We've had a run of requests from works fire brigades, tank farms and warehouse operators who buy from our catalogue. They want a tracked, radio-controlled water cannon robot, so nobody has to carry a hose into a burning bay. I'd plan on 200 a year. It should pass 40 L/s from 10 bar at its inlet, throw a jet about 50 m, and open to fog on command. Aim needs at least 25° each side and level to 75° up. Firing level at full flow on wet concrete (friction 0.6), it mustn't slide back. The operator needs to see the route and the target.

It goes in through ordinary doors: 680 mm wide, 1,300 long, and under 950 high not counting whip antennas. Aim for 260 kg so existing trailers cope. It should do 1.5 m/s, climb 25° without the hose, pull 2.5 kN of hose at worst, ride over 30 mm rubble and wade 200 mm. Sealing is IP65. Expect strong radiant heat, sometimes before the water arrives. One charge has to cover an hour on station with a quarter of that driving. Keep it at 48 V to suit our chargers, and make the battery quick to swap without opening the water path. There must be an emergency stop on the machine that works whatever the electronics are doing.

The hose end is a DN80 claw coupling with a G3 female thread. Brigades swap monitors, so ours has to sit on a DN65 PN16 flange: 185 mm across, four M16 on a 145 mm circle. We have the usual special-vehicle works: machining, welding, sheet work, presses and a paint line, with foundries, forges, rubber and plastics moulders, gear cutters and electronics houses we can call on.

---

## The jet sets the weight

If all 10 bar became speed, the water would leave at √(2 × 10⁶ / 1000) = 44.7 m/s and push with 40 × 44.7 ≈ 1,800 N. That is my structural load. Allowing a little over 2 bar of loss, it leaves at about 39 m/s and pushes with 1,570 N.

On wet concrete a 260 kg robot grips with 260 × 9.81 × 0.6 = 1,530 N, so it slides. The mass and grip targets can't both be met on dry weight. I choose grip, at an estimated 298.5 kg, or 1,757 N; the extra mass stays open until the buyer answers.

The other loads are 2.5 kN of hose pull, and 2,928 × sin 25° = 1,237 N on the slope.

## Where the water, battery and drives go

| Choice | Taken | Alternative, and why it loses |
|---|---|---|
| Feed pipe | Above the deck, centre at 310 mm | Inside the hull a 73 mm pipe leaves 99 of 172 mm; the pack is 163 high |
| Bore | 67 mm: 11.3 m/s, 64 kPa per velocity head | 2 inch pipe, about 55 mm: 17 m/s, 144 kPa per head |
| Drive motors | Lengthwise, on right-angle reducers | Two 190 mm motors in line across the hull need 380 mm; there are 327 |
| Nozzle line | Through both aiming axes | Elbow, tilt swivel and outlet in one line, with no return bend: the jet lies about 200 mm to one side, and 1,800 × 0.2 = 360 N·m falls on the pan drive |
| Wheels | Steel, 2.4 kg each | Aluminium, 0.8 kg each: ten lose 15.6 kg, and the grip margin falls from 12 to 6% |

The pack sits in the nose, electronics in the middle and drives astern behind a bulkhead. The deck's top at 265 mm keeps lids, vents and cable glands above the wading line.

## Tracks that hold on and give way

Each track has 46 pitches of 60 mm round a 12-tooth sprocket. Four road wheels a side hang on separate arms and rise 40 mm. Fixed wheels would lift the track off the floor beside a 30 mm lump. Each spring gives 22 N/mm and is compressed 18.5 mm at standing height, or about 410 N.

The idler slides on bronze guides against a spring, which takes up slack when the wheels rise. A solid stop after 5 mm keeps it from yielding further under drive pull.

The last road wheel is 348 mm behind the estimated centre of mass, so the weight resists tipping with 1,019 N·m. A level 1,800 N jet at 571 mm asks 1,028. The track under the sprocket therefore runs only 10 mm off the floor, as a heel. Leaning on it, the robot resists with about 1,540 N·m.

## Torque at each axis

The sprocket's pitch radius is 114.6 mm.

| Axis | Needed | Given |
|---|---|---|
| Track, slope | 71 N·m a side, plus rolling drag | 90 N·m continuous |
| Track, hose | 143 N·m a side | 160 N·m peak |
| Track, holding the jet | 103 N·m a side | Brake 16 × 20 = 320 N·m |
| Tilt | About 5 N·m of nozzle weight, plus seal drag | 120 N·m |
| Pan | Seal and bearing drag | 60 N·m |
| Fog sleeve | Seal drag, to be measured | 400 N |

The 1.5 kW motors turn at 3,000 rpm through 20:1, which gives 150 rpm and 1.8 m/s. Two 6207 bearings in a flanged housing carry the track's pull, so the reducer sees torque only. At peak the shaft key bears 160 / 0.015 = 10.7 kN over 32 × 3 mm, or 111 MPa.

## Aiming under 5 kN of water thrust

Pan and tilt each have a swivel of the same design. At 10 bar its 80.2 mm seal bore pushes the halves apart with 5.05 kN. A crossed roller bearing rated 15 kN static takes that, and a thin ball bearing steadies the other end. Two O-rings seal the water, with a drained gutter between them.

A single-start worm with a lead angle under 5° locks each axis without a brake. The 70 W motor gives 0.22 N·m. Through 36:1 and 50:1 that is 401 N·m before losses, and I count on 120. Proximity switches end the travel, with a hard stop 8° later.

## Making jet and fog

A conical baffle leaves a 1,020 mm² ring at the mouth: 0.04 / 0.00102 = 39 m/s. A sleeve gathers the water into a jet; drawn back 24 mm, it lets the cone spread. Vanes straighten the flow.

A small spray head on the monitor cools the machine at 16 L/min whenever the hose is charged. While it is dry, steel covers face the heat.

## Pieces and how they are made

| Family | Material | Process at 200 a year, and what it asks |
|---|---|---|
| Hull, lids | S235 | Laser, brake, weld; flat blanks, machining only at threads |
| Side frames, arms | S355 | Laser, weld; holes locate the turned pins and hubs |
| Pins, wheels | S355 | Turned; round shapes with shoulders |
| Drive shafts, worms | 42CrMo4 | Turned; worms hardened and polished |
| Sprockets | Wear steel 450 HB | Laser; a flat profile on a turned hub |
| Pipework, swivel caps, spindles | 304 | Turned, sawn, welded to standard bends; seal bores finished after welding |
| Outlet knuckle | 304 | Investment cast; a tight bend with weld ends |
| Swivel housings | 6061-T6 | Milled; the seats in each bore are cut from one end |
| Nozzle body, sleeve, baffle | 6061-T6 | Turned, hard anodised |
| Covers | DC01, 1.2 mm | Pressed on cast zinc tools; 3° draft, rounded edges |
| Lid gaskets | Silicone foam | Die cut |

Tracks, motors, reducers, worm wheels, dampers, bearings, pack, drivers, radios and cameras are bought.

## Power, cables and the stop

The 48 V, 50 Ah pack holds 2,400 Wh. Fifteen minutes at 70 A and 45 minutes on station at about 290 W use roughly 1,060 Wh.

The stop button is the only source for the contactor coil, the drivers' safe-torque-off inputs and the brake coils. Opening it cuts torque and drops the brakes, whatever the software does.

Cables leave through glands in the fixed deck, so the main lids lift without unplugging them. The pack lid carries the nose camera, whose lead unplugs. One trunk and a video coax run to a box beside the pan swivel, with loose loops from there to the monitor's motors, switches and camera.

## Building it and getting back in

Weld and paint the hull, then fit drives, side frames, wheels and tracks. Electronics, riser, tail frame and main lids follow. The feed pipe plugs in from astern, held by two keepers against 4.2 kN. Rear covers, monitor, pack and nose cover go on last.

To swap the pack, remove the nose cover and pack lid; the pack lifts and slides forward under the monitor. The feed pipe draws out astern for access to the main lids.

## Verdict on the brief

Release waits for the buyer's answers on trailers, chargers, hose pull, width and length, and for a test of the jet's hold described below the table.

| Target | Verdict |
|---|---|
| 40 L/s at 10 bar | To be tested; the 2 bar loss is an estimate |
| 50 m jet, fog | To be tested; about 65 m estimated |
| Aim | Met: 30° each side, 0 to 85° |
| Seeing route and target | One camera in the nose and one on the nozzle; view and radio range to be tested |
| Level jet, wet concrete | Straight ahead: met by calculation at rated flow, 1,757 against 1,570 N. Panned 30°, the recoil also turns the robot with 1,570 × sin 30° × 0.223 = 175 N·m about its centre of mass: the grip left for that has to be worked out from the wheels' unequal loads, then tested. Dry weight does not hold the 1,800 N bound, which takes 1,800 / (0.6 × 9.81) = 306 kg |
| 680 mm wide | 680 as drawn, but each track can shift 2 mm outward on its wheels: missed by up to 4 mm. Question to the buyer: will 684 do, or must the tracks be ordered 4 mm narrower? |
| 1,300 mm long | Met standing, about 1,300; missed by 14 mm with the idler fully forward. The track alone is then about 1,302, so moving the hose end is no cure. Question to the buyer: may it grow so while the wheels ride over lumps, and as the tracks stretch with wear? |
| Under 950 mm high | Met: about 834 at the worst elevation, near 77° |
| 260 kg | Missed: about 298.5 kg. Question to the buyer: can the existing trailers carry 38.5 kg more? |
| 1.5 m/s | Met: 1.8 |
| 25° slope | Drives: not shown until rolling drag is measured; they leave 330 N for it. Grip: met on wet concrete, as tan 25° = 0.47 against 0.6 |
| 2.5 kN pull | Drives: met for short pulls only if the measured rolling drag stays under 290 N. Grip: needs friction 0.85, so missed on wet concrete. The full pull there takes 2,500 / (0.6 × 9.81) = 425 kg. Question to the buyer: is 1,757 N enough? |
| 30 mm rubble | Road wheels: met, with 40 mm of rise. The fixed sprocket has only 10 mm under its track, so a 30 mm lump there lifts the stern about 20 mm: to be tested |
| 200 mm wading, IP65, heat | To be tested |
| One hour | Met by calculation: 1,060 of 2,400 Wh |
| 48 V, hose and monitor interfaces | Met: 48 V pack, DN80 claw coupling on G3, 185 mm flange with four M16 on 145 mm. The pack charges at 54.6 V and 6 A through a 7.5 A fuse. Question to the buyer: do your chargers match? |
| Pack swap | Water path stays closed: met. Speed: to be tested, with 16 screws and nuts to undo |
| Emergency stop | Met by circuit: the button itself breaks the supply to contactor, torque inputs and brakes |

On floors with friction below about 0.54 the operator must raise the jet or cut the pressure. A robot sliding back can hit the hose crew, so the control must hold the jet at 45° or more until the operator frees it for a floor that grips. The software for this isn't in the model yet. It is to work by time, from the tilt's upper switch at 85°. At 3,000 rpm the motor tilts the nozzle 10° a second. Its order names no unloaded speed; I count on 3,750 rpm at most, which makes 12.5°, and that is to be measured. After 2.5 s of lowering in all, with 0.1 s added for each run, the control refuses more until the jet has been back up to the switch. That is 31° at most, down to 54°, and the 9° to spare are for the switch's spread and for coasting. At rated speed the jet stops near 60°. If the switch doesn't clear within a second of lowering, its lead may be broken, and the control stops the tilt.

After switching on, the control lowers nothing until the jet has been up to the switch, and the crew charges the hose only then. The control can't see the hand knob, so the same rule holds for the crew after turning it. At 45° the recoil is 1,110 N back and 1,110 N down, so friction of 1,110 / (2,928 + 1,110), about 0.28, is enough; that has to be tested on a slick floor, and the jet may then miss its target. The low heel also scrapes sooner than a raised sprocket would.

design.py (build123d, millimetres) builds the pieces and their assembly, and ends with product, the parts list, where each made piece names the folder of its shop programs. Its other words: bodies: what moves as one, the first standing still; joins: how the copies of a body hold; joints: a tree, each at 0 in the pose drawn; stops: copies that meet at the end of a range; loops: pins that close a linkage; couples: gears, screws, belts and cables; rolls: how it runs on the floor; springs: their two ends; order: each copy with the way it comes from, and how far; show: about six seconds of the product at work; along: threaded on before the wire is fixed; yearly: how many are made in a year; spec: the ratings, loads, sizes and flows of such a product; drives: what moves each axis; tools: tool points with their payload; harnesses: wires and cables with their ends, holds and runs, cut to length. Part 1 of 4:

FILE: design.py
import functools
import math

from build123d import *


# ---- Hull. The nose points to -y; side +1 is the robot's left, at +x.
HULL_HALF = 170
SIDE_T, BELLY_T, DECK_T, LID_T, GASKET_T = 6.35, 4.76, 7.94, 3.04, 4
GASKET_FREE = 6  # sponge, squeezed by 2 at the studs, and by 1.4 where the deck dips 0.5 and a lid bows 0.1 between them
NOSE_Y, STERN_Y = -540, 660
BELLY_Z, DECK_Z = 80, 265
INSIDE_HALF = HULL_HALF - SIDE_T
UNDER_DECK, FLOOR_Z = DECK_Z - DECK_T, BELLY_Z + BELLY_T
LID_Z = DECK_Z + GASKET_T + LID_T
CHIN, FOREFOOT_Y = (-462, 106), -400
HEEL_Y, HEEL_Z = 632, 108
HULL_LINE = [(NOSE_Y, UNDER_DECK), CHIN, (FOREFOOT_Y, BELLY_Z), (HEEL_Y, BELLY_Z), (STERN_Y, HEEL_Z), (STERN_Y, UNDER_DECK)]

# ---- Tracks and running gear; places are (y, z).
TRACK_X, TRACK_W, TRACK_PITCH = 265, 150, 60
BELT_T, TREAD_H, GUIDE_H = 14, 14, 18
WHEEL_D, ROLLER_D = 120, 76
ROLLING_R = WHEEL_D / 2 - 0.3  # the tyres flatten under the weight
WHEEL_Z = TREAD_H + BELT_T + ROLLING_R
FIRST_WHEEL_Y, WHEEL_STEP = -348, 253
WHEEL_Y = [FIRST_WHEEL_Y + k * WHEEL_STEP for k in range(4)]
IDLER = (-476.5, 200)  # where 46 pitches are taut
ROLLERS = [(-60, 307), (160, 307)]
# Under the sprockets the track runs 10 clear of the floor: the heel on which the robot leans against a level jet.
SPROCKET, SPROCKET_TEETH = (588, 146), 12
SPROCKET_R = SPROCKET_TEETH * TRACK_PITCH / (2 * math.pi) - BELT_T / 2  # the rim on which the belt lies

# ---- Cover. Rows: y, shoulder height, spine height, half width of the spine's top and of its foot.
COVER_HALF, COVER_T, COVER_DRAFT, COVER_SHOULDER_R, COVER_NOSE_R, COVER_NOSE_LEAN = 169, 1.21, 3, 11, 9, 14
COVER_END_Y, TAIL_Z, WING_Z, COVER_TRIM, COVER_GAP = 385, 436, 308, 12, 0.5
COVER_ROWS = [
    (-560, WING_Z, 352, 6, 120),
    (-450, WING_Z, 358, 24, 120),
    (-370, WING_Z, 365, 58, 130),
    (-270, 322, 372, 86, 146),
    (-160, 338, 372, 96, 148),
    (-40, 364, 372, 96, 146),
    (60, 382, 372, 70, 140),
    (150, 410, 374, 76, 138),
    (190, 424, 392, 80, 138),
    (240, TAIL_Z, TAIL_Z, 80, 138),
    (400, TAIL_Z, TAIL_Z, 80, 138),
]
SCOOP = [(200, -462), (112, -444), (92, -372), (128, -235), (200, 20)]  # corners of the cut-out in each side, seen from above
SCOOP_R = (30, 90, 600)
COVER_SCREWS = [(side * 138, -495) for side in (1, -1)]
TAIL_SCREWS = [(side * 139, 264) for side in (1, -1)]
ANTENNAS = [(side * 139, 305) for side in (1, -1)]
# One seam lies behind the monitor and one on its axis, so that tail and nose each come off by themselves.
SEAM_Y, SEAM_GAP, SPINE_Z = -45, 0.6, 372
SPINE_SCREWS = [(side * x, y) for x, y in ((80, SEAM_Y - 13), (80, SEAM_Y + 13), (75, -265)) for side in (1, -1)]
SHELF_Z, ANTENNA_H = TAIL_Z - COVER_T, 787
BEACON_AT, POST_D, POST_WALL, POST_H, POST_TOP_T = (0, 310), 82.55, 1.6, 127, 9.525
NOSE_CAMERA, EYE_D = (-68, -461, 295), 25  # the middle of its back, and its window
NOSE_VENTS, VENT_D = [(55, 292), (112, 276)], 6  # (x, z)
TRUNK_HOLE, TRUNK_HOLE_D = (-78, 25), 38
SHELF_Y, PANEL_Y, SHELF_HALF = 252, 380, 150
TAIL_FEET, TAIL_HALF, BRIDGE_Z = [(side * 152, 398) for side in (1, -1)], 163, 292  # the tail frame bridges the rear lid
STOP_X, KEY_X, CHARGE_X, PANEL_Z = 70, -70, -120, 375  # rear panel

# ---- Inside the hull
SIDES = (1, -1)
BEND_R, SHEET_T, SHEET_R = 6, 3.04, 3.5
FRONT_HALF, REAR_HALF, LID_LAP, LID_STUD_X = 130, 115, 20, 50
FRONT_HATCH, REAR_HATCH = (-55, 215), (295, 635)
PACK_HALF, PACK_STUD_X, PACK_HATCH = 145, 38, (-508, -252)  # ahead of the waterway, for the pack, its plugs and all 48 V fuses
SERVICE_X, SERVICE_HALF, SERVICE_HATCH = 83, 30, (2, 190)  # one each side of the pipe, for board, radios and plugs
SERVICE_STUDS = [(side * 40, y) for y in (-8, 96, 200) for side in SIDES]
SPACER_D, SPACER_BORE = 11, 8  # the lids are tightened onto these, through their gaskets
BULKHEAD_Y, GLAND_Y, DRAIN_AT = 276, 255, (0, 250)
# Two vents in the deck, sheltered by the cover, let the hull breathe through membranes. Their valves open at 5 kPa and pass 30 L/s of cell gas at 12.
BREATHERS, BREATHER_THREAD = [(side * 30, -208) for side in SIDES], 24
# The isolator's handle stands on the stern. Its two leads pass the bulkhead at these (x, z).
ISOLATOR_AT, ISOLATOR_D, ISOLATOR_L, ISOLATOR_BOLT, ISOLATOR_LEADS = (-139, 227), 36, 42, 34, [(-149, 206), (-149, 238)]
SMALL_GLAND_X, TRUNK_GLAND_X = (110, -117, 55, 82, -97, -77), -52  # two antennas, tail, nose camera, pack, nozzle camera; monitor
RAIL_X, RAIL_W, RAIL_H, RAIL_Y = 100, 25.4, 12.7, (-395, 230)
RAIL_Z = FLOOR_Z + RAIL_H
BATTERY, BATTERY_Y = (280, 172, 163), -256  # its size, and its rear face
PAD_FREE, PAD_GRID, TRAY_LIP = 8, (220, 128), 40  # the lid squeezes the pads to 5.5
BATTERY_Z = RAIL_Z + SHEET_T
FUSE_Y, FUSE_Z, LEAD_NOTCH = (-508, -463), 212, (-88, 36)  # the shelf ahead of the pack; middle and width of the notch for the plus lead
CONTACTOR_Y, CONTACTOR_SCREW_Y, POWER_SCREW_Y = (-106, -36), (-45,), (-24, 190)
TIE_X, TIE_Y = 117, -90  # a hole near the edge of the contactor's plate, through which the converter's lead is tied
TIE_TAB, TIE_TAB_BAR = (18, 20), 5  # welded to the hull's sides; the heavy leads are tied to the bar beyond the slot
TIE_TABS = [(-1, -345, 185), (-1, -170, 185), (-1, 0, 185), (-1, 150, 222), (-1, 370, 222), (-1, 540, 222), (1, -345, 205), (1, -170, 165)]  # side, y, z
POWER_T, POWER_Y, SIGNAL_Y, PLATE_HALF = 6.35, (-34, 212), (0, 212), 127
POWER_Z = RAIL_Z + POWER_T
BUFFER_H, PILLAR_H, PILLARS = 20, 60, [(115, 12), (-115, 12), (25, 200), (-25, 200)]
SIGNAL_Z = POWER_Z + BUFFER_H + PILLAR_H + SHEET_T
# Bought units: size, screw holes in their feet, and places.
FOOT_T = 4
DRIVER, DRIVER_HOLES, DRIVERS = (76, 120, 36), [(x, y) for x in (-30, 30) for y in (-66, 66)], [(82, 100), (-82, 100)]
CONVERTER, CONVERTER_HOLES, CONVERTER_AT = (70, 90, 32), [(-26, -51), (26, 51)], (0, 115)
FUSE, FUSE_HOLES, FUSE_AT = (130, 42, 24), [(-71, 0), (71, 0)], (10, -485)
CHARGE_FUSE, CHARGE_FUSE_HOLES, CHARGE_FUSE_AT = (26, 22, 24), [(0, -16), (0, 16)], (-124, -485)
CONTACTOR, CONTACTOR_HOLES, CONTACTOR_AT = (56, 50, 50), [(-34, 0), (34, 0)], (-5, -74)
BUS, BUS_HOLES, BUS_AT = (76, 24, 24), [(-44, 0), (44, 0)], (-24, -20)
RADIO, RADIO_HOLES, RADIOS = (40, 80, 22), [(0, -46), (0, 46)], [(102, 115), (-102, 115)]
BOARD, BOARD_HOLES, BOARD_AT, BOARD_LIFT = (150, 110, 1.6), [(x, y) for x in (-70, 70) for y in (-50, 50)], (0, 120), 8
SOCKETS = {  # on the board: series, place of pin 1, turn, nets
    "J1": ("VH", (-20, -47), 0, ["SUPPLY", "SUPPLY", "GND", "GND"]),
    "J2": ("Micro-Fit", (-50, 46), 0, ["LIMIT1", "LIMIT2", "LIMIT3", "LIMIT4", "GND", "GND", "GND", "PAN_A", "PAN_B", "TILT_A", "TILT_B", "PATTERN_A", "PATTERN_B", "MONITOR_12V"]),
    "J3": ("XH", (30, 48), 0, ["STOP_24V", "STOP", "BEACON_24V", "BEACON"]),
    "J4": ("PH", (56, 48), 0, ["NOSE_12V", "GND", "VIDEO1"]),
    "J5": ("XH", (22, -48), 0, ["STOP", "COIL"]),
    "J6": ("XH", (40, -48), 0, ["CANH", "CANL", "GND", "STOP", "STOP", "GND"]),
    "J7": ("XH", (-59, -48), 0, ["CANH", "CANL", "GND", "STOP", "STOP", "GND"]),
    "J8": ("PH", (67, -36), 90, ["+12V", "GND", "TX", "RX"]),
    "J9": ("PH", (-67, -37), 90, ["+12V", "GND", "GND", "VIDEO1", "GND"]),
}
STUD_SEAT, DRIVER_STUDS, FUSE_STUDS = 4, [(-18, -40), (18, -40)], [(-54, 0), (54, -12), (54, 12), (24, 0)]
CONTACTOR_STUDS, BUS_STUDS = [(16, -14), (-16, -14), (16, 14), (-16, 14)], [(-26, 0), (0, 0), (26, 0)]
PACK_SOCKET, PACK_SOCKET_AT, PACK_PORT = (55, 30, 56), (20, 85), (-118, 140)  # on its front face, at (x, z): SB175 for power, and the port for key and charger
MOTOR_LEAD_X, MOTOR_LEAD_DROP = (-18, 18), 30  # power, and encoder with brake

# ---- Suspension
FRAME_T, ARM_T = 7.94, 12.7
FRAME_X = HULL_HALF + FRAME_T
ARM_X, STRUT_X, EYE_W = 181, 201, 14
ARM_REACH, PIVOT_Z, ARM_RANGE = 95, 150, (-8, 22)  # from the height at which it stands, a wheel drops 13 and rises 40
STRUT_LEAN, STRUT_Z = 40, 258
ARM_WAY = (1, -1, -1, -1)  # from each wheel toward its pivot: the first arm leads, the others trail
PIVOTS = [(y + way * ARM_REACH, PIVOT_Z) for y, way in zip(WHEEL_Y, ARM_WAY)]
STRUT_TOPS = [(y + way * STRUT_LEAN, STRUT_Z) for y, way in zip(WHEEL_Y, ARM_WAY)]
ARM_L, STRUT_L = math.hypot(ARM_REACH, PIVOT_Z - WHEEL_Z), math.hypot(STRUT_LEAN, STRUT_Z - WHEEL_Z)
ARM_ENDS = [math.atan2(PIVOT_Z - WHEEL_Z, ARM_REACH) - math.radians(swing) for swing in ARM_RANGE]
STRUT_RANGE = [STRUT_L - math.hypot(ARM_L * math.cos(angle) - ARM_REACH + STRUT_LEAN, STRUT_Z - PIVOT_Z + ARM_L * math.sin(angle)) for angle in ARM_ENDS]
PISTON_Z, SEAT_THREAD = 106 + STRUT_RANGE[0], (147, 161)
# 22.1 N/mm. At 410 N the eight springs carry the sprung 251 kg and the tracks' pull, level within 1 mm; at full droop 178 N keeps them seated.
SPRING_D, SPRING_WIRE, SPRING_SEAT, SPRING_L, SPRING_FREE, SPRING_COILS = 38, 5, 56, 96, 114.5, 8
FRAME_LINE = [(-512, 165), (-445, 115), (-300, 95), (380, 95), (500, 215), (420, 280), (215, 280), (180, 330), (140, 330), (105, 280), (-5, 280), (-40, 330), (-80, 330), (-115, 280), (-345, 280), (-375, 262), (-470, 262), (-512, 235)]
FRAME_BOLTS = [(-430, 135), (-221, 225), (-221, 112), (-10, 112), (245, 225), (255, 112), (460, 218)]
FRAME_WINDOWS = [(-85, 190), (165, 180)]
# The idler's slider runs on four bronze guides, whose bolts are tightened once, on the bare frame. A spring of 18.9 N/mm in the track's middle plane
# holds 280 N in the track, and 170 N once it has taken up the 18 mm that full bump frees. The plunger in it stops the idler under the drive's pull.
# The jack screw sets that gap; run back, it lets the idler go 28 astern, which gives 47 of slack to lift the horns over it.
SLIDER_RANGE, SLIDER_RETREAT, SLIDER_ENDS, SLIDER_HALF = (-5, 14), 28, (-39, 95), 50
SLIDER_BOLTS, GUIDE_D, GUIDE_SLOT, GUIDE_FLANGE, THRUST_T = [(y, z) for y in (5, 45) for z in (34, -34)], 16, 16.3, 26, 1.5
SLIDER_X, GUIDE_L = FRAME_X + THRUST_T, THRUST_T + ARM_T + 0.3
LUG, LUG_BORE, LUG_TIP_X, LUG_Y, SLIDER_LUG_Y, TENSION_WASHER_T = (25.4, 19.05), 11, TRACK_X + 16, -244, -400, 2.5
TENSION_D, TENSION_WIRE, TENSION_L, TENSION_FREE, TENSION_COILS, JACK_L, JACK_DEPTH = 28, 4, 68, 94, 10, 120, 20
# Turned pieces are lists of corners (diameter, z, chamfer), up the outside and down the inside.
BOSS_THREAD, POST_THREAD, SHAFT_THREAD, CAP_THREAD, PAD_THREAD = (16, 19), (15, 18), (22, 26), (12, 15), (9.5, 11)  # blind holes: depth tapped and drilled
TAP_DRILLS = {6: 5, 10: 8.5, 12: 10.2}
BOSS = [(0, -20), (25.4, -20, 1), (25.4, 0), (20, 0), (20, 4.5, 0.5), (0, 4.5)]
LID_BOSS, LID_BOSS_THREAD, PLUNGER_THREAD = [(0, -11), (15.875, -11, 1), (15.875, 0), (12, 0), (12, DECK_T, 0.3), (0, DECK_T)], (12, 14), (22, 26)
GUIDE = [(10.5, 0), (GUIDE_D, 0, 0.5), (GUIDE_D, GUIDE_L), (GUIDE_FLANGE, GUIDE_L), (GUIDE_FLANGE, GUIDE_L + 3, 0.5), (10.5, GUIDE_L + 3)]
PLUNGER = [(0, -28), (10, -28, 1), (10, -SLIDER_RANGE[0]), (19, -SLIDER_RANGE[0], 0.5), (19, TENSION_L), (30, TENSION_L), (30, TENSION_L + 6, 1), (0, TENSION_L + 6)]
PIVOT_PIN = [(0, -6), (26, -6, 0.5), (26, 0), (34, 0), (34, 1.4), (24.95, 1.4), (24.95, 64.7), (23.9, 64.7), (23.9, 66), (24.95, 66), (24.95, 69, 1), (0, 69)]
STRUT_PIN = [(0, -6), (20, -6, 0.5), (20, 0), (25, 0), (25, 15.9, 0.5), (14.95, 15.9), (14.95, 30.2), (14.3, 30.2), (14.3, 31.3), (14.95, 31.3), (14.95, 34, 0.8), (0, 34)]
ROLLER_PIN = [(0, -6), (20, -6, 0.5), (20, 0), (25, 0), (25, 40, 1), (19, 40), (19, 52), (15, 52), (15, 122.2), (14.3, 122.2), (14.3, 123.3), (15, 123.3), (15, 125.5, 0.8), (0, 125.5)]
ARM_HUB_L, HUB_SPIGOT, AXLE_SPIGOT = 60, 36, 25  # hubs and axles are clamped to their shoulders for welding
ARM_HUB = [(28, 0, 0.5), (HUB_SPIGOT, 0, 0.5), (HUB_SPIGOT, ARM_T), (40, ARM_T), (40, ARM_HUB_L, 0.5), (28, ARM_HUB_L, 0.5)]
AXLE_ROOT = [(0, 4), (AXLE_SPIGOT, 4, 3), (AXLE_SPIGOT, ARM_T)]  # it ends inside the plate, which leaves a groove 7 deep for the weld
AXLE_END = [(26, 48), (26, 52, 0.5), (20, 52), (20, 116.1), (19, 116.1), (19, 117.4), (20, 117.4), (20, 120, 1), (0, 120)]
AXLE = [*AXLE_ROOT, (29.95, ARM_T), (29.95, 27.3), (28.6, 27.3), (28.6, 28.9), (29.95, 28.9), (29.95, 48, 1), *AXLE_END]
IDLER_AXLE = [*AXLE_ROOT, (34, ARM_T), *((d, z + ARM_X - SLIDER_X, *edge) for d, z, *edge in [(34, 48, 3), *AXLE_END])]  # also fillet-welded round its shoulder
SLIP, PRESS, WARM_PRESS = 0.02, 0.02, 0.028  # seats of outer rings: G7 where they stand, N7 in steel that turns, and P7 in aluminium that turns and runs warm
WHEEL_SEAT, ROLLER_SEAT = 47 - PRESS, 32 - WARM_PRESS
WHEEL_CAP_SPIGOT = WHEEL_SEAT + 0.03
RIM_D, RIM_IN, RIM_OUT, WHEEL_WEB, ROLLER_WEB = 108, 24, 42, 18, 26
# Each tyre is vulcanised onto its rim and into a groove, whose lips take the horns' side thrust.
TYRE_GROOVE = [(RIM_D, RIM_IN + 4), (101, RIM_IN + 4), (101, RIM_OUT - 4), (RIM_D, RIM_OUT - 4)]
RIM = [(58, RIM_IN), (RIM_D, RIM_IN), *TYRE_GROOVE, (RIM_D, RIM_OUT)]
WHEEL = [(WHEEL_SEAT, -RIM_OUT, 0.8), *((d, -z) for d, z in RIM[::-1]), *RIM, (WHEEL_SEAT, RIM_OUT, 0.8), (WHEEL_SEAT, WHEEL_WEB), (41, WHEEL_WEB), (41, -WHEEL_WEB), (WHEEL_SEAT, -WHEEL_WEB)]
TYRE = [(RIM_D, RIM_IN), (WHEEL_D, RIM_IN, 1.5), (WHEEL_D, RIM_OUT, 1.5), (RIM_D, RIM_OUT), *TYRE_GROOVE[::-1]]
WHEEL_CAP = [(40, -7), (WHEEL_CAP_SPIGOT, -7, 0.8), (WHEEL_CAP_SPIGOT, 0), (56, 0), (56, 2), (68, 2), (68, 7, 2), (0, 7), (0, 1), (40, 1)]  # its spigot is knurled; two levers go under its rim
ROLLER = [(ROLLER_SEAT, -RIM_OUT, 0.5), (ROLLER_D, -RIM_OUT, 1.5), (ROLLER_D, -RIM_IN), (37, -RIM_IN), (37, RIM_IN), (ROLLER_D, RIM_IN), (ROLLER_D, RIM_OUT, 1.5), (ROLLER_SEAT, RIM_OUT, 0.5), (ROLLER_SEAT, ROLLER_WEB), (25, ROLLER_WEB), (25, -ROLLER_WEB), (ROLLER_SEAT, -ROLLER_WEB)]

# ---- Track drive; z runs outward from the hull's side.
DRIVE_RATIO, DRIVE_BOLT_R, SPROCKET_BOLT_R, SPROCKET_T, TOOTH_H = 20, 50, 42, 12.7, 16
JOURNAL_D, STUB_D, HUB_D = 35.01, 29.98, 48  # k5 in the bearings, a slip fit at the keys
SPROCKET_SEAT = TRACK_X - HULL_HALF - SPROCKET_T / 2
DRIVE_FLANGE_T, DRIVE_BEARING_Z, DRIVE_KEY_Z, HUB_END = 12, (0, 36), (-60, 94.5), 119
DRIVE_HOUSING = [(64, -10, 0.5), (80, -10, 0.8), (80, 0), (125, 0, 0.5), (125, DRIVE_FLANGE_T, 1), (85, DRIVE_FLANGE_T), (85, 69, 1.5), (72 + SLIP, 69, 1), (72 + SLIP, 55.75), (75, 55.75), (75, 53.1), (72 + SLIP, 53.1), (72 + SLIP, 0), (64, 0)]
BEARING_SPACER = [(64, 17.05, 0.3), (71.8, 17.05, 0.5), (71.8, 36, 0.5), (64, 36, 0.3)]  # between the outer rings, so that no fitting force passes the balls
DRIVE_GROOVE = (116, 4, 2.3)  # for the O-ring, outside the screws: middle diameter, width, depth
DRIVE_SHAFT = [(0, -90), (STUB_D, -90, 1), (STUB_D, -2), (JOURNAL_D, -2, 0.5), (JOURNAL_D, 17), (42, 17, 0.5), (42, 36, 0.5), (JOURNAL_D, 36), (JOURNAL_D, 71, 1), (STUB_D, 71), (STUB_D, HUB_END - 1, 1), (0, HUB_END - 1)]
SPROCKET_HUB = [(30, 71, 0.5), (55, 71, 0.5), (55, 75), (100, 75, 1), (100, SPROCKET_SEAT, 0.5), (HUB_D, SPROCKET_SEAT), (HUB_D, HUB_END, 1), (30, HUB_END, 0.5)]
DRIVE_KEY, WHEEL_KEY = (8, 7, 40, 4), (6, 6, 25, 3.5)  # DIN 6885 A: width, height, length, depth in the shaft
MOTOR_SQUARE, MOTOR_L, MOTOR_BOLT, MOTOR_INSET, REDUCER_FACE = 110, 190, 92, 64, 70

# ---- Waterway: 2.5 inch schedule 10 pipe with ASME B16.9 short-radius fittings.
PIPE_D, PIPE_WALL, ELBOW_R, SOCKET_D, SOCKET_L, BORE_D = 73.025, 3, 63.5, 73.3, 3, 67
PAN_Y, FEED_Z, TILT_Z, TILT_X = -160, 310, 571, 118
TILT_Y = PAN_Y - 2 * ELBOW_R
ELEVATION, MOTOR_LEAN = 45, 30
PAN_RANGE, TILT_RANGE, SLEEVE_STROKE = (-30, 30), (-ELEVATION, 85 - ELEVATION), 24
FLANGE_D, FLANGE_BOLT_R, RISER_T, BASE_T, FLANGE_GASKET_T, FLANGE_GASKET_FREE = 185, 72.5, 16, 12, 1.6, 2  # EN 1092 DN65 PN16 drilling
RISER_Z = FEED_Z + ELBOW_R - SOCKET_L
BASE_Z = RISER_Z + RISER_T + FLANGE_GASKET_T
RISER_FLANGE = [(SOCKET_D, 0), (FLANGE_D, 0, 1), (FLANGE_D, RISER_T, 1), (BORE_D, RISER_T, 0.5), (BORE_D, SOCKET_L), (SOCKET_D, SOCKET_L)]
BASE_FLANGE = [(BORE_D, 0, 0.5), (FLANGE_D, 0, 1), (FLANGE_D, BASE_T, 1.5), (SOCKET_D, BASE_T), (SOCKET_D, BASE_T - SOCKET_L), (BORE_D, BASE_T - SOCKET_L)]
SEAT_X, SEAT, SEAT_BOLT_Y, LEG_X, LEG_T, LEG_R = 112, (38.1, 140, 15.875), 52, 70, 7.94, 15
SEAT_Z = DECK_Z + SEAT[2]
INLET_Y, STAY_T, TOW_EYES = 674, 6.35, [(side * 95, 222) for side in SIDES]
# The feed pipe plugs into the riser on an O-ring, and two keepers hold it as in a split flange. Without them and the tow eyes it draws out astern,
# and both main lids come off with riser, monitor and tail frame in place. z runs astern from the socket's front face.
PIPE_SOCKET, SOCKET_FLOOR, SPIGOT_D, SPIGOT_NECK, SPIGOT_SEAL_Z, SPIGOT_END = (122, 84, 19), 5, 73.1, 66, 11, 45
KEEPER_T, KEEPER_SCREWS, SOCKET_LEAD_IN = 9.525, (96, 32), 1
SPIGOT_GROOVES = [corner for d, start, end in ((68.6, SPIGOT_SEAL_Z - 2, SPIGOT_SEAL_Z + 2), (SPIGOT_NECK, PIPE_SOCKET[2], PIPE_SOCKET[2] + 10)) for corner in ((SPIGOT_D, start), (d, start), (d, end), (SPIGOT_D, end))]
PIPE_SPIGOT = [(59, SOCKET_FLOOR + 0.5, 2.5), (SPIGOT_D, SOCKET_FLOOR + 0.5, 1), *SPIGOT_GROOVES, (SPIGOT_D, SPIGOT_END, 1), (BORE_D, SPIGOT_END), (59, 30)]
SOCKET_Y = PAN_Y + ELBOW_R - SOCKET_L
FEED_L = INLET_Y + SOCKET_L - SOCKET_Y - SPIGOT_END
G3, G2_5, G_PITCH, G1_4, G1_4_PITCH = 87.884, 75.184, 2.309, 13.157, 1.337  # ISO 228 pipe threads
INLET = [(SOCKET_D, 0), (94, 0, 1), (94, 9, 0.5), (84, 9), (84, 14), (G3, 14), (G3, 32, 1.6), (76, 32), (BORE_D, 8), (BORE_D, SOCKET_L), (SOCKET_D, SOCKET_L)]
# The cooling spray stands on the cross pipe. Whenever the hose is charged its umbrella throws 16 L/min downward at three angles:
# 30 degrees onto the tail and the rear lid, 48 onto the nose, the scoops and the tracks, and 68 onto the monitor's foot and its cables.
SPRAY_SPIGOT, SPRAY_SEAT, SPRAY_SOCKET, SPRAY_ANGLES = 15.8, 100, 11, (30, 48, 68)
SPRAY_RISER = [(7, -4), (SPRAY_SPIGOT, -4, 0.5), (SPRAY_SPIGOT, 0), (20, 0), (20, 88, 0.5), (11, 88), (11, 91), (G1_4, 91), (G1_4, SPRAY_SEAT, 1), (7, SPRAY_SEAT)]

# ---- Swivel, the same for pan and tilt. z runs with the water from the housing's inlet face; the worm lies at +x, its motor at -y.
SWIVEL_R, SWIVEL_L, CAP_T, CAP_BACK, SPINDLE_END = 66, 56, 10, 28, 64
PAN_Z = TILT_Z - ELBOW_R - SPINDLE_END + SOCKET_L
NECK_Z = BASE_Z + BASE_T - SOCKET_L
NECK_L = PAN_Z - CAP_BACK + SOCKET_L - NECK_Z
CROSS_L = TILT_X + CAP_BACK - SOCKET_L - ELBOW_R
CAP_BOLT_R, CAP_BOLT_ANGLES = 60, range(45, 360, 45)
SWIVEL_BORES = [(108, 40), (95.99, 48), (91, 49.5), (86.2, SWIVEL_L)]  # diameter and depth
DUST_LEAD_IN, DUST_LEAD_ANGLE = 1.5, 20  # the dust seal enters the outlet's mouth on a cone to ISO 3601-2
DUST_MOUTH_D = SWIVEL_BORES[-1][0] + 2 * DUST_LEAD_IN * math.tan(math.radians(DUST_LEAD_ANGLE))
# A crossed roller bearing takes the water's thrust of 5 kN; with the jet's recoil added its static safety is 2.
# The land behind the circlip bears 7 MPa of shear. The ball bearing floats that way; without water, the cap's shoulder stops it the other way.
THRUST_BEARING_Z, WHEEL_KEY_Z = 40, 24
# What passes the first water seal runs out through a gutter and two weep holes, ahead of the second.
SEAL_BORE, SPINDLE_NOSE, WATER_SEAL_Z, WEEP_Z, WEEP_D, WEEP_ANGLES = 80.2, 79.8, (-18.5, -7.5), -13, 3, (112.5, 292.5)
GUTTER = [(SEAL_BORE, WEEP_Z + 3), (81.6, WEEP_Z + 1), (81.6, WEEP_Z - 1), (SEAL_BORE, WEEP_Z - 3)]
CAP = [(SOCKET_D, -CAP_BACK), (90, -CAP_BACK, 1), (90, -17), (102, -17, 1), (102, -CAP_T), (2 * SWIVEL_R, -CAP_T, 1), (2 * SWIVEL_R, 0, 0.5), (107.95, 0), (107.95, 10, 0.5), (100, 10, 0.5), (100, 0), (95, 0), (95, -3.5), (SEAL_BORE, -3.5, 1), *GUTTER, (SEAL_BORE, -23), (BORE_D, -23), (BORE_D, SOCKET_L - CAP_BACK), (SOCKET_D, SOCKET_L - CAP_BACK)]
SEAL_GROOVES = [corner for z in WATER_SEAL_Z for corner in ((SPINDLE_NOSE, z - 2), (75.3, z - 2), (75.3, z + 2), (SPINDLE_NOSE, z + 2))]
SPINDLE = [(BORE_D, -22.4, 0.5), (SPINDLE_NOSE, -22.4, 0.5), *SEAL_GROOVES, (SPINDLE_NOSE, -2.65), (76.5, -2.65), (76.5, 0), (80, 0), (80, 46.9), (79.4, 46.9), (79.4, 48), (86, 48), (86, 51.5), (83, 51.5), (83, 54.2), (86, 54.2), (86, 57.5), (84, 57.5), (84, SPINDLE_END, 1), (SOCKET_D, SPINDLE_END), (SOCKET_D, SPINDLE_END - SOCKET_L), (BORE_D, SPINDLE_END - SOCKET_L)]
MODULE, WHEEL_TEETH, HELIX, PRESSURE_ANGLE, BACKLASH, WHEEL_FACE = 2, 50, 4.8, 20, 0.3, 16
WORM_X, WORM_Z, WORM_D, WORM_ROOT_D, WORM_HALF, WORM_GAP = 62, 28, 27.6, 18.6, 15, 1.4  # the gap's width at the root
WHEEL_PITCH_D = MODULE * WHEEL_TEETH / math.cos(math.radians(HELIX))
WORM_LEAD = math.pi * WHEEL_PITCH_D / WHEEL_TEETH
WHEEL_RIM_D, THROAT_R = WHEEL_PITCH_D + 3 * MODULE, WORM_X - WHEEL_PITCH_D / 2 - MODULE  # the rim is hollowed round the worm
MOTOR_FACE, WORM_FLOOR, WORM_BEARING_Z, GEAR_MOTOR_BOLT, GEAR_MOTOR_L = 60, 35, (-35, 47), 45, 144
WORM_BORES = [(32 + SLIP, 14), (30, 85), (28 + SLIP, MOTOR_FACE + WORM_FLOOR), (22, MOTOR_FACE + WORM_FLOOR + 1.5)]  # diameter and depth
WORM_BLOCK = [(20, -MOTOR_FACE), (90, -MOTOR_FACE), (90, 0), (82, 40), (20, 40)]
WHEEL_BORE, WHEEL_FOOT = 80.1, WORM_Z - WHEEL_FACE / 2
WORM_WHEEL = [(WHEEL_BORE, WHEEL_FOOT, 0.3), (WHEEL_RIM_D, WHEEL_FOOT), (WHEEL_RIM_D, WHEEL_FOOT + WHEEL_FACE), (86, WHEEL_FOOT + WHEEL_FACE), (86, THRUST_BEARING_Z), (WHEEL_BORE, THRUST_BEARING_Z, 0.3)]
WORM = [(0, -WORM_FLOOR), (12, -WORM_FLOOR, 0.5), (12, -27), (17, -27), (17, -WORM_HALF), (WORM_D, -WORM_HALF, 2), (WORM_D, WORM_HALF, 2), (18, WORM_HALF), (18, 47), (15, 47), (15, 56, 0.5), (0, 56)]
TANG_W, TANG_L, SHIM_T = 5, 8, 0.5
TANG_SLOT = TANG_W + 0.15  # in the worm, a sliding fit on the gear motor's tang
SWITCH_ANGLES, SWITCH_Z, KEY_ANGLES = (235, 260), 14.5, (0, 180)
STOP_ANGLE = sum(SWITCH_ANGLES) / 2
# The cam has one gap for pan and one for tilt. A gap's end covers a switch where the range ends, and meets the limit screw 8 degrees later.
CAM_R, CAM_FLOOR_R = 52.5, 44.5
CAM_GAPS = [(middle, SWITCH_ANGLES[1] - SWITCH_ANGLES[0] + high - low) for middle, (low, high) in ((90, PAN_RANGE), (270, TILT_RANGE))]
STOP_CAM = [(WHEEL_BORE, 10, 0.3), (88, 10), (88, 10.5), (2 * CAM_R, 10.5), (2 * CAM_R, WHEEL_FOOT, 3.5), (WHEEL_BORE, WHEEL_FOOT, 0.3)]
PAD_HALF, PAD_HOLES = 22, [(-14, 40), (14, 40)]
JUNCTION, GEAR_MOTOR_D, SOCKET_COLLAR = (30, 100, 66), 54, 3
BOX_SOCKETS = {  # in the box's frame, x ahead, y up and z outward: the way that its face looks, its place from the middle of that face, and its collar's diameter
    "trunk": ((-1, 0, 0), (0, -12, 0), 25), "pan motor": ((-1, 0, 0), (0, 18, 0), 17), "pan limit 1": ((1, 0, 0), (0, -18, 0), 12), "pan limit 2": ((1, 0, 0), (0, 4, 0), 12),
    "actuator": ((0, 1, 0), (30, 0, 0), 12), "up": ((0, 1, 0), (10, 0, 0), 12), "down": ((0, 1, 0), (-8, 0, 0), 12), "motor": ((0, 1, 0), (-32, 0, 0), 17),
    "video": ((0, 0, 1), (-30, -16, 0), 16), "camera": ((0, 0, 1), (0, -16, 0), 12),
}
GEARBOX_L, GEAR_MOTOR_GLAND, KNOB_SCREW_Z = 49, (40, 90), 7
KNOB = [(8, 0, 0.3), (40, 0, 0.8), (40, 15, 2.5), (8, 15, 0.3)]

# ---- Nozzle; z runs along the jet from the tilt axis, y is its top.
KNUCKLE_SEAT, KNUCKLE_BORE, ROOT_GAP = 51, 65, 0.3
KNUCKLE_IN, KNUCKLE_OUT = TILT_X - SPINDLE_END + SOCKET_L - ROOT_GAP, KNUCKLE_SEAT - ROOT_GAP
VANE_Z, VANE_T, BRACKET_Z, BRACKET_T, HEAD_Z, FACE_Z, COLLAR_T = 80, 9.525, 100, 16, 232, 248, 9.525
EAR_R, HEAD_BOLT_R, BRACKET_R, BRACKET_BORE, BRACKET_SCREW_ANGLES, SPANNER_R = 72, 52, 51, 84.1, (225, 300), 18
NOZZLE_GASKET_FREE, HOOK_HOLE, HOOK_Z, HOOK_ANGLES = 2.5, (6, 4), 90, (45, 225)  # holes for a hook spanner
ROD_END = HEAD_Z - COLLAR_T - BRACKET_Z
KNUCKLE_MITRE = Plane((0, 0, 0), (0, 1, 0), (-1, 0, 1))
NIPPLE = [(SOCKET_D, KNUCKLE_SEAT - SOCKET_L), (82, KNUCKLE_SEAT - SOCKET_L, 1), (82, 55, 0.5), (71.5, 55), (71.5, 59), (G2_5, 59), (G2_5, 78, 1.6), (62, 78), (62, 74), (KNUCKLE_BORE, KNUCKLE_SEAT), (SOCKET_D, KNUCKLE_SEAT)]
# The sleeve rides on two acetal rings, clear of the body's lands. The gasket lies between the nipple's end and the body's own shoulder.
VANE_D, LAND_D, GUIDE_RING, GUIDE_RING_Z = 66, 79.6, (80.05, 77, 6), (144, 213)
RING_GROOVES = [[(LAND_D, z), (GUIDE_RING[1], z), (GUIDE_RING[1], z + GUIDE_RING[2] + 0.2), (LAND_D, z + GUIDE_RING[2] + 0.2)] for z in GUIDE_RING_Z]
NOZZLE_BODY = [(G2_5, 55, 0.5), (96, 55, 5), (96, BRACKET_Z, 1), (84, BRACKET_Z), (84, 116.5, 0.5), (LAND_D, 116.5), *RING_GROOVES[0], (LAND_D, 205), (75.2, 205), (75.2, 209), (LAND_D, 209), *RING_GROOVES[1], (LAND_D, 222, 1),
               (62, 222), (54, 216), (54, 206), (60, 190), (60, VANE_Z + VANE_T), (VANE_D + 0.3, VANE_Z + VANE_T), (VANE_D + 0.3, VANE_Z), (76, VANE_Z), (76, 74), (G2_5, 74)]
SLEEVE = [(80.15, 142, 1), (94, 142, 2), (94, HEAD_Z), (114, HEAD_Z, 0.5), (114, FACE_Z, 1), (80.15, FACE_Z, 2)]
BUMPER = [(114, HEAD_Z), (119.4, HEAD_Z), (120, 256, 1), (114, 256, 1)]
STEM = [(0, 66), (10, 66, 1), (10, 84), (7.8, 84), (7.8, VANE_Z + VANE_T), (15.875, VANE_Z + VANE_T), (15.875, 212), (7.8, 212), (7.8, 215), (10, 215), (10, 231, 1), (0, 231)]
# The gap round the baffle is 1020 mm2: 40 L/s at 40 m/s, from 10 bar at the inlet less 2 lost in the bends.
BAFFLE = [(0, 212), (20, 212), (64, 230), (64, 234, 1), (0, 234)]


# ---------------------------------------------------------------- Sketches that several pieces use
def chamfered(corners):
    """A turned piece's corners as points (radius, z), each chamfer as two."""
    points, out = [Vector(c[0] / 2, c[1]) for c in corners], []
    for k, (corner, point) in enumerate(zip(corners, points)):
        near = (points[k - 1], points[(k + 1) % len(points)])
        out += [point + (other - point).normalized() * corner[2] for other in near] if len(corner) > 2 else [point]
    return [(p.X, p.Y) for p in out]


def half_section(corners):
    with BuildSketch(Plane.XZ) as section:
        Polygon(*chamfered(corners), align=None)
    return section.sketch


def bent_section(plane, line, thickness, radius):
    """The edge of a bent sheet: one face follows the line, the metal lies to its left."""
    points = [Vector(p) for p in line]
    ways = [(b - a).normalized() for a, b in zip(points, points[1:])]
    lefts = [Vector(-w.Y, w.X) for w in ways]
    across = [p + (a + b) * (thickness / (1 + a.dot(b))) for p, a, b in zip(points, lefts[:1] + lefts, lefts + lefts[-1:])]
    with BuildSketch(plane) as section:
        Polygon(*points, *across[::-1], align=None)
        for k in range(1, len(points) - 1):
            outer, inner = (points[k], across[k]) if ways[k - 1].cross(ways[k]).Z > 0 else (across[k], points[k])
            fillet(section.vertices().sort_by_distance(outer)[0], radius + thickness)
            fillet(section.vertices().sort_by_distance(inner)[0], radius)
    return section.sketch


def polar(radius, angle):
    return radius * math.cos(math.radians(angle)), radius * math.sin(math.radians(angle))


def radial(radius, angle, z):
    """A place on a round face, with its z pointing outward."""
    return Location(Plane((*polar(radius, angle), z), (0, 0, 1), (*polar(1, angle), 0)))


def spread(places, holes):
    return [(x + u, y + v) for x, y in places for u, v in holes]


def lid_studs(hatch, half, end_x=LID_STUD_X):
    """Four down each side, two behind and two in front."""
    first, last = hatch[0] - LID_LAP / 2, hatch[1] + LID_LAP / 2
    rows = [(side * (half + LID_LAP / 2), first + k * (last - first) / 3) for k in range(4) for side in SIDES]
    return rows + [(side * end_x, y) for y in (last, first) for side in SIDES]


FRONT_STUDS, REAR_STUDS, PACK_HOLES = lid_studs(FRONT_HATCH, FRONT_HALF), lid_studs(REAR_HATCH, REAR_HALF), lid_studs(PACK_HATCH, PACK_HALF, PACK_STUD_X)
PACK_STUDS, PACK_SCREWS = PACK_HOLES[:-2], PACK_HOLES[-2:]  # screws in front, so that the pack leaves over a bare deck, with 19 to spare under the pan motor
STUDS = [(*at, DECK_Z) for at in FRONT_STUDS + REAR_STUDS] + [(*at, LID_Z) for at in spread([(side * SERVICE_X, 0) for side in SIDES], SERVICE_STUDS)] + [(*at, DECK_Z) for at in PACK_STUDS]
UP, DOWN = (Align.CENTER, Align.CENTER, Align.MIN), (Align.CENTER, Align.CENTER, Align.MAX)


# ---------------------------------------------------------------- Hull
def make_hull_side():
    with BuildPart() as side:
        with BuildSketch(Plane.YZ) as flat:
            Polygon(*HULL_LINE, align=None)
            fillet(flat.vertices().filter_by_position(Axis.Y, BELLY_Z, HEEL_Z), BEND_R + BELLY_T)
            with Locations(*FRAME_BOLTS):
                Circle(10.1, mode=Mode.SUBTRACT)
            with Locations(SPROCKET):
                Circle(40.15, mode=Mode.SUBTRACT)
                with PolarLocations(DRIVE_BOLT_R, 6):
                    Circle(4.5, mode=Mode.SUBTRACT)
        extrude(amount=SIDE_T)
    return side.part


def make_belly():
    with BuildPart() as belly:
        extrude(bent_section(Plane.YZ, belly_line(), BELLY_T, BEND_R), INSIDE_HALF, both=True)
        with BuildSketch(Plane.XZ.offset(-STERN_Y)):
            with Locations(*TOW_EYES):
                Circle(10.1)
            with Locations(ISOLATOR_AT):
                Circle(ISOLATOR_D / 2 + 0.25)
                with GridLocations(ISOLATOR_BOLT, ISOLATOR_BOLT, 2, 2):
                    Circle(2)
        extrude(amount=BELLY_T, mode=Mode.SUBTRACT)
        with Locations((*DRAIN_AT, FLOOR_Z)):
            Hole(6)
    return belly.part


def belly_line():
    """The nose plate ends square, which leaves a groove under the deck for the weld."""
    top, way = Vector(HULL_LINE[0]), (Vector(CHIN) - Vector(HULL_LINE[0])).normalized()
    return [top - way * (BELLY_T * way.X / way.Y), *HULL_LINE[1:]]


def make_deck():
    with BuildPart() as deck:
        with BuildSketch():
            with Locations((0, (NOSE_Y + STERN_Y) / 2)):
                RectangleRounded(2 * HULL_HALF, STERN_Y - NOSE_Y, 2)
            for half, (front, rear) in ((FRONT_HALF, FRONT_HATCH), (REAR_HALF, REAR_HATCH), (PACK_HALF, PACK_HATCH)):
                with Locations((0, (front + rear) / 2)):
                    RectangleRounded(2 * half, rear - front, 6, mode=Mode.SUBTRACT)
            with Locations(*PACK_SCREWS):
                Circle(6.1, mode=Mode.SUBTRACT)
        extrude(amount=DECK_T)
        with Locations(*BREATHERS):
            Hole(BREATHER_THREAD / 2)
        with Locations(*[(x, GLAND_Y) for x in SMALL_GLAND_X]):
            Hole(6)
        with Locations((TRUNK_GLAND_X, GLAND_Y)):
            Hole(10)
    return deck.part


def motor_leads():
    return [(side * (HULL_HALF - MOTOR_INSET) + x, SPROCKET[1] - MOTOR_LEAD_DROP) for side in SIDES for x in MOTOR_LEAD_X]


def make_bulkhead():
    with BuildPart() as wall:
        with BuildSketch(Plane.XZ) as flat:
            with Locations((0, (FLOOR_Z + UNDER_DECK) / 2)):
                Rectangle(2 * INSIDE_HALF, UNDER_DECK - FLOOR_Z)
            chamfer(flat.vertices(), 8)  # clears the hull's seams
            with Locations(*motor_leads(), *ISOLATOR_LEADS):
                Circle(10, mode=Mode.SUBTRACT)
        extrude(amount=-SHEET_T)
    return wall.part


def blind_tapped(corners, size, depths):
    """A turned piece with a blind thread in its top."""
    with BuildPart() as part:
        revolve(half_section(corners), Axis.Z)
        with Locations((0, 0, corners[-1][1])):
            Hole(size / 2, depths[0])
            Hole(TAP_DRILLS[size] / 2, depths[1])
    return part.part


def make_boss():
    return blind_tapped(BOSS, 10, BOSS_THREAD)


def make_lid_boss():
    return blind_tapped(LID_BOSS, 6, LID_BOSS_THREAD)


def make_tie_tab():
    with BuildPart() as tab:
        with BuildSketch() as flat:
            Rectangle(*TIE_TAB, align=(Align.MIN, Align.CENTER))
            fillet(flat.vertices().group_by(Axis.X)[-1], 3)
            with Locations((TIE_TAB[0] - TIE_TAB_BAR - 4, 0)):
                RectangleRounded(8, 10, 2, mode=Mode.SUBTRACT)
        extrude(amount=SHEET_T)
    return tab.part


def make_rail():
    with BuildPart() as rail:
        with Locations((0, sum(RAIL_Y) / 2)):
            Box(RAIL_W, RAIL_Y[1] - RAIL_Y[0], RAIL_H, align=UP)
        with Locations(*[(0, y) for y in CONTACTOR_SCREW_Y + POWER_SCREW_Y]):
            Hole(3)
    return rail.part


def make_monitor_seat():
    with BuildPart() as seat:
        Box(*SEAT, align=UP)
        with GridLocations(0, 2 * SEAT_BOLT_Y, 1, 2):
            Hole(5)
    return seat.part


def post_corners(high):
    return [(0, 0), (15.875, 0, 0.5), (15.875, high, 0.5), (0, high)]


def post(high):
    with BuildPart() as part:
        revolve(half_section(post_corners(high)), Axis.Z)
        with Locations((0, 0, high)):
            Hole(2.5, POST_THREAD[0])
            Hole(2.1, POST_THREAD[1])
    return part.part


def make_cover_post():
    return post(WING_Z - COVER_T - LID_Z)


def make_tail_post():
    return post(SHELF_Z - SHEET_T - DECK_Z)


def make_spine_post():
    return post(round(SPINE_Z - COVER_T - LID_Z - 0.1, 1))


def over_hatch(half, hatch, studs, thickness, hole, openings):
    """A lid or a gasket; each opening is its x, its half width and its ends."""
    with BuildPart() as plate:
        with BuildSketch():
            with Locations((0, sum(hatch) / 2)):
                RectangleRounded(2 * (half + LID_LAP), hatch[1] - hatch[0] + 2 * LID_LAP, LID_LAP / 2)
            for x, wide, (front, rear) in openings:
                with Locations((x, (front + rear) / 2)):
                    RectangleRounded(2 * wide, rear - front, 6, mode=Mode.SUBTRACT)
            with Locations(*studs):
                Circle(hole / 2, mode=Mode.SUBTRACT)
        extrude(amount=thickness)
    return plate.part


def make_front_lid():
    return over_hatch(FRONT_HALF, FRONT_HATCH, FRONT_STUDS, LID_T, 7, [(side * SERVICE_X, SERVICE_HALF, SERVICE_HATCH) for side in SIDES])


def make_rear_lid():
    return over_hatch(REAR_HALF, REAR_HATCH, REAR_STUDS, LID_T, 7, [])


def make_pack_lid():
    return over_hatch(PACK_HALF, PACK_HATCH, PACK_HOLES, LID_T, 7, [])


def make_service_lid():
    return over_hatch(SERVICE_HALF, SERVICE_HATCH, SERVICE_STUDS, LID_T, 7, [])


def make_front_gasket():
    return over_hatch(FRONT_HALF, FRONT_HATCH, FRONT_STUDS, GASKET_FREE, SPACER_D, [(0, FRONT_HALF, FRONT_HATCH)])


def make_rear_gasket():
    return over_hatch(REAR_HALF, REAR_HATCH, REAR_STUDS, GASKET_FREE, SPACER_D, [(0, REAR_HALF, REAR_HATCH)])


def make_pack_gasket():
    return over_hatch(PACK_HALF, PACK_HATCH, PACK_HOLES, GASKET_FREE, SPACER_D, [(0, PACK_HALF, PACK_HATCH)])

def make_service_gasket():
    return over_hatch(SERVICE_HALF, SERVICE_HATCH, SERVICE_STUDS, GASKET_FREE, SPACER_D, [(0, SERVICE_HALF, SERVICE_HATCH)])


def make_battery_tray():
    """The pack drops in between four lips, and its lid holds it down."""
    width, length, _ = BATTERY
    with BuildPart() as tray:
        for plane, across, lip in ((Plane.XZ, width, length - 40), (Plane.YZ, length, width - 40)):
            half = across / 2 + 0.5 + SHEET_T
            extrude(bent_section(plane, [(-half, TRAY_LIP), (-half, 0), (half, 0), (half, TRAY_LIP)], SHEET_T, SHEET_R), lip / 2, both=True)
        with BuildSketch():
            RectangleRounded(150, 100, 15)
        extrude(amount=SHEET_T, mode=Mode.SUBTRACT)
    return tray.part


def make_battery_pad():
    with BuildPart() as pad:
        with BuildSketch():
            RectangleRounded(44, 28, 3)
        extrude(amount=PAD_FREE)
    return pad.part


def power_plate_holes():
    return spread(DRIVERS, DRIVER_HOLES) + spread([CONVERTER_AT], CONVERTER_HOLES) + spread([BUS_AT], BUS_HOLES)


def contactor_holes():
    return spread([CONTACTOR_AT], CONTACTOR_HOLES)


def fuse_shelf_holes():
    return spread([FUSE_AT], FUSE_HOLES) + spread([CHARGE_FUSE_AT], CHARGE_FUSE_HOLES)


def rail_plate(ends, screws, large_holes, small_holes):
    with BuildPart() as plate:
        with BuildSketch():
            with Locations((0, sum(ends) / 2)):
                RectangleRounded(2 * PLATE_HALF, ends[1] - ends[0], 8)
        extrude(amount=POWER_T)
        with Locations(*[(side * RAIL_X, y) for side in SIDES for y in screws]):
            Hole(3.3)
        with Locations(*large_holes):
            Hole(3)
        with Locations(*small_holes):
            Hole(2)
    return plate.part


def make_power_plate():
    return rail_plate(POWER_Y, POWER_SCREW_Y, PILLARS, power_plate_holes())


def make_contactor_plate():
    return rail_plate(CONTACTOR_Y, CONTACTOR_SCREW_Y, [(TIE_X, TIE_Y)], contactor_holes())


def make_fuse_shelf():
    with BuildPart() as shelf:
        with BuildSketch():
            with Locations((0, sum(FUSE_Y) / 2)):
                Rectangle(2 * INSIDE_HALF, FUSE_Y[1] - FUSE_Y[0])
            with Locations((LEAD_NOTCH[0], FUSE_Y[1])):
                RectangleRounded(LEAD_NOTCH[1], LEAD_NOTCH[1], 10, mode=Mode.SUBTRACT)
        extrude(amount=BELLY_T)
        with Locations(*fuse_shelf_holes()):
            Hole(2)
    return shelf.part


def make_signal_plate():
    with BuildPart() as plate:
        with BuildSketch():
            with Locations((0, sum(SIGNAL_Y) / 2)):
                RectangleRounded(2 * PLATE_HALF, SIGNAL_Y[1] - SIGNAL_Y[0], 8)
            RectangleRounded(196, 100, 10, mode=Mode.SUBTRACT)  # wires come up through this bay
        extrude(amount=SHEET_T)
        with Locations(*PILLARS):
            Hole(3.3)
        with Locations(*spread(RADIOS, RADIO_HOLES), *spread([BOARD_AT], BOARD_HOLES)):
            Hole(1.5)
    return plate.part


def make_control_board():
    with BuildPart() as board:
        Box(*BOARD, align=UP)
        with Locations(*BOARD_HOLES):
            Hole(1.6)
        with Locations(*spread([SOCKETS["J2"][1]], [(2.16, 4.32), (15.86, 4.32)])):
            Hole(1.5)  # pegs of the Micro-Fit socket
    return board.part


# ---------------------------------------------------------------- Suspension
def make_side_frame():
    with BuildPart() as frame:
        with BuildSketch(Plane.YZ) as flat:
            Polygon(*FRAME_LINE, align=None)
            fillet(flat.vertices(), 16)
            with Locations(*FRAME_WINDOWS):
                SlotOverall(130, 76, mode=Mode.SUBTRACT)
            for places, radius in ((PIVOTS, 13.1), (STRUT_TOPS + ROLLERS, 10.1), (FRAME_BOLTS, 5.5), (spread([IDLER], SLIDER_BOLTS), 5)):
                with Locations(*places):
                    Circle(radius, mode=Mode.SUBTRACT)
        extrude(amount=FRAME_T)
    return frame.part


def lug_hole(root):
    return radial(LUG[0] / 2, 0, TRACK_X - root)


def lug(root, hole):
    """A bar that stands out to the track's middle plane, with a cross hole there."""
    with BuildPart() as bar:
        Box(*LUG, LUG_TIP_X - root, align=UP)
        with Locations(lug_hole(root)):
            Hole(hole / 2)
    return bar.part


def make_tension_lug():
    return lug(FRAME_X, 12)


def make_slider_lug():
    return lug(SLIDER_X + ARM_T, LUG_BORE)


def slider_slots(width):
    """Their rear ends are the idler's forward stop."""
    front, rear = SLIDER_BOLTS[0][0] - SLIDER_RETREAT, SLIDER_BOLTS[-1][0] + SLIDER_RANGE[1] - (GUIDE_SLOT - GUIDE_D) / 2
    with BuildSketch() as slots:
        with Locations(*[((front + rear) / 2, z) for _, z in SLIDER_BOLTS[:2]]):
            SlotCenterToCenter(rear - front, width)
    return slots.sketch


def slider_plate(slot):
    with BuildPart() as slider:
        with BuildSketch():
            with Locations((sum(SLIDER_ENDS) / 2, 0)):
                RectangleRounded(SLIDER_ENDS[1] - SLIDER_ENDS[0], 2 * SLIDER_HALF, 16)
            Circle(AXLE_SPIGOT / 2 + 0.1, mode=Mode.SUBTRACT)
        extrude(amount=ARM_T)
        extrude(slider_slots(slot), ARM_T, mode=Mode.SUBTRACT)
    return slider.part


def make_idler_slider():
    return slider_plate(GUIDE_SLOT)


def make_slider_guide():
    return turned(GUIDE)


def make_plunger():
    return blind_tapped(PLUNGER, 12, PLUNGER_THREAD)


def make_tension_spring():
    return tube(TENSION_D, TENSION_D - 2 * TENSION_WIRE, TENSION_L)


def make_arm():
    with BuildPart() as arm:
        with BuildSketch() as flat:
            Circle(28)
            Rectangle(ARM_L, 34, align=(Align.MIN, Align.CENTER))
            with Locations((ARM_L, 0)):
                Circle(22)
            fillet(flat.vertices().filter_by(lambda v: abs(v.Y) > 1), 15)
            Circle(HUB_SPIGOT / 2 + 0.1, mode=Mode.SUBTRACT)
            with Locations((ARM_L, 0)):
                Circle(AXLE_SPIGOT / 2 + 0.1, mode=Mode.SUBTRACT)
        extrude(amount=ARM_T)
    return arm.part


def turned(corners):
    with BuildPart() as part:
        revolve(half_section(corners), Axis.Z)
    return part.part


def tube(outer, inner, length):
    with BuildPart() as part:
        Cylinder(outer / 2, length, align=UP)
        Hole(inner / 2)
    return part.part


def make_pivot_pin():
    return turned(PIVOT_PIN)


def make_strut_pin():
    return turned(STRUT_PIN)


def make_roller_pin():
    return turned(ROLLER_PIN)


def make_arm_hub():
    return turned(ARM_HUB)


def make_axle():
    return turned(AXLE)


def make_idler_axle():
    return turned(IDLER_AXLE)


def make_wheel():
    return turned(WHEEL)


def make_tyre():
    return turned(TYRE)


def make_wheel_cap():
    return turned(WHEEL_CAP)


def make_roller():
    return turned(ROLLER)


def make_spring():
    return tube(SPRING_D, SPRING_D - 2 * SPRING_WIRE, SPRING_L)


def make_damper_body():
    with BuildPart() as body:
        revolve(half_section([(0, 17), (13, 17), (13, 27), (24, 46), (24, SPRING_SEAT - 4), (SPRING_D, SPRING_SEAT - 4), (SPRING_D, SPRING_SEAT), (26, SPRING_SEAT), (26, 112, 1), (10.1, 112), (10.1, 106), (20, 106), (20, 53), (0, 53)]), Axis.Z)
        Cylinder(21, EYE_W, rotation=(0, 90, 0))
        Cylinder(15, EYE_W, rotation=(0, 90, 0), mode=Mode.SUBTRACT)
    return body.part


def make_damper_rod():
    """The eye, a flatted ball that passes the core of the spring seat's thread; that thread, bump stop, rod and piston."""
    top, stop = SEAT_THREAD[1], 112 + STRUT_RANGE[1]
    with BuildPart() as rod:
        with Locations(Location((0, 0, STRUT_L), (0, 90, 0))):
            Sphere(12.5, rotation=(0, 0, 180))
            Cylinder(13, EYE_W, mode=Mode.INTERSECT)
            Cylinder(7.5, EYE_W, mode=Mode.SUBTRACT)
        revolve(half_section([(0, PISTON_Z - 8), (19.9, PISTON_Z - 8), (19.9, PISTON_Z), (10, PISTON_Z), (10, stop), (27, stop, 1.5), (27, top), (12, top), (12, top + 5), (0, top + 5)]), Axis.Z)
    return rod.part


# ---------------------------------------------------------------- Track drive
def keyseat(key, radius, z):
    """The floor of a key's seat in a shaft along z, facing +x."""
    width, _, length, depth = key
    with BuildSketch(Plane(radial(radius - depth, 0, z))) as seat:
        SlotOverall(length, width)
    return seat.sketch


def keyway_top(key, radius):
    return radius + key[1] - key[3] + 0.3


def make_drive_housing():
    middle, width, depth = DRIVE_GROOVE
    with BuildPart() as housing:
        revolve(half_section(DRIVE_HOUSING), Axis.Z)
        with BuildSketch():
            Circle((middle + width) / 2)
            Circle((middle - width) / 2, mode=Mode.SUBTRACT)
        extrude(amount=depth, mode=Mode.SUBTRACT)
        with PolarLocations(DRIVE_BOLT_R, 6):
            Hole(4.25)
    return housing.part


def make_drive_shaft():
    with BuildPart() as shaft:
        revolve(half_section(DRIVE_SHAFT), Axis.Z)
        for z in DRIVE_KEY_Z:
            extrude(keyseat(DRIVE_KEY, 15, z), DRIVE_KEY[1], mode=Mode.SUBTRACT)
        with Locations((0, 0, HUB_END - 1)):
            Hole(5, SHAFT_THREAD[0])
            Hole(4.25, SHAFT_THREAD[1])
    return shaft.part


def make_bearing_spacer():
    return turned(BEARING_SPACER)


def make_sprocket_hub():
    with BuildPart() as hub:
        revolve(half_section(SPROCKET_HUB), Axis.Z)
        Box(keyway_top(DRIVE_KEY, 15), DRIVE_KEY[0], HUB_END, align=(Align.MIN, Align.CENTER, Align.MIN), mode=Mode.SUBTRACT)
        with PolarLocations(SPROCKET_BOLT_R, 6):
            Hole(4)
    return hub.part
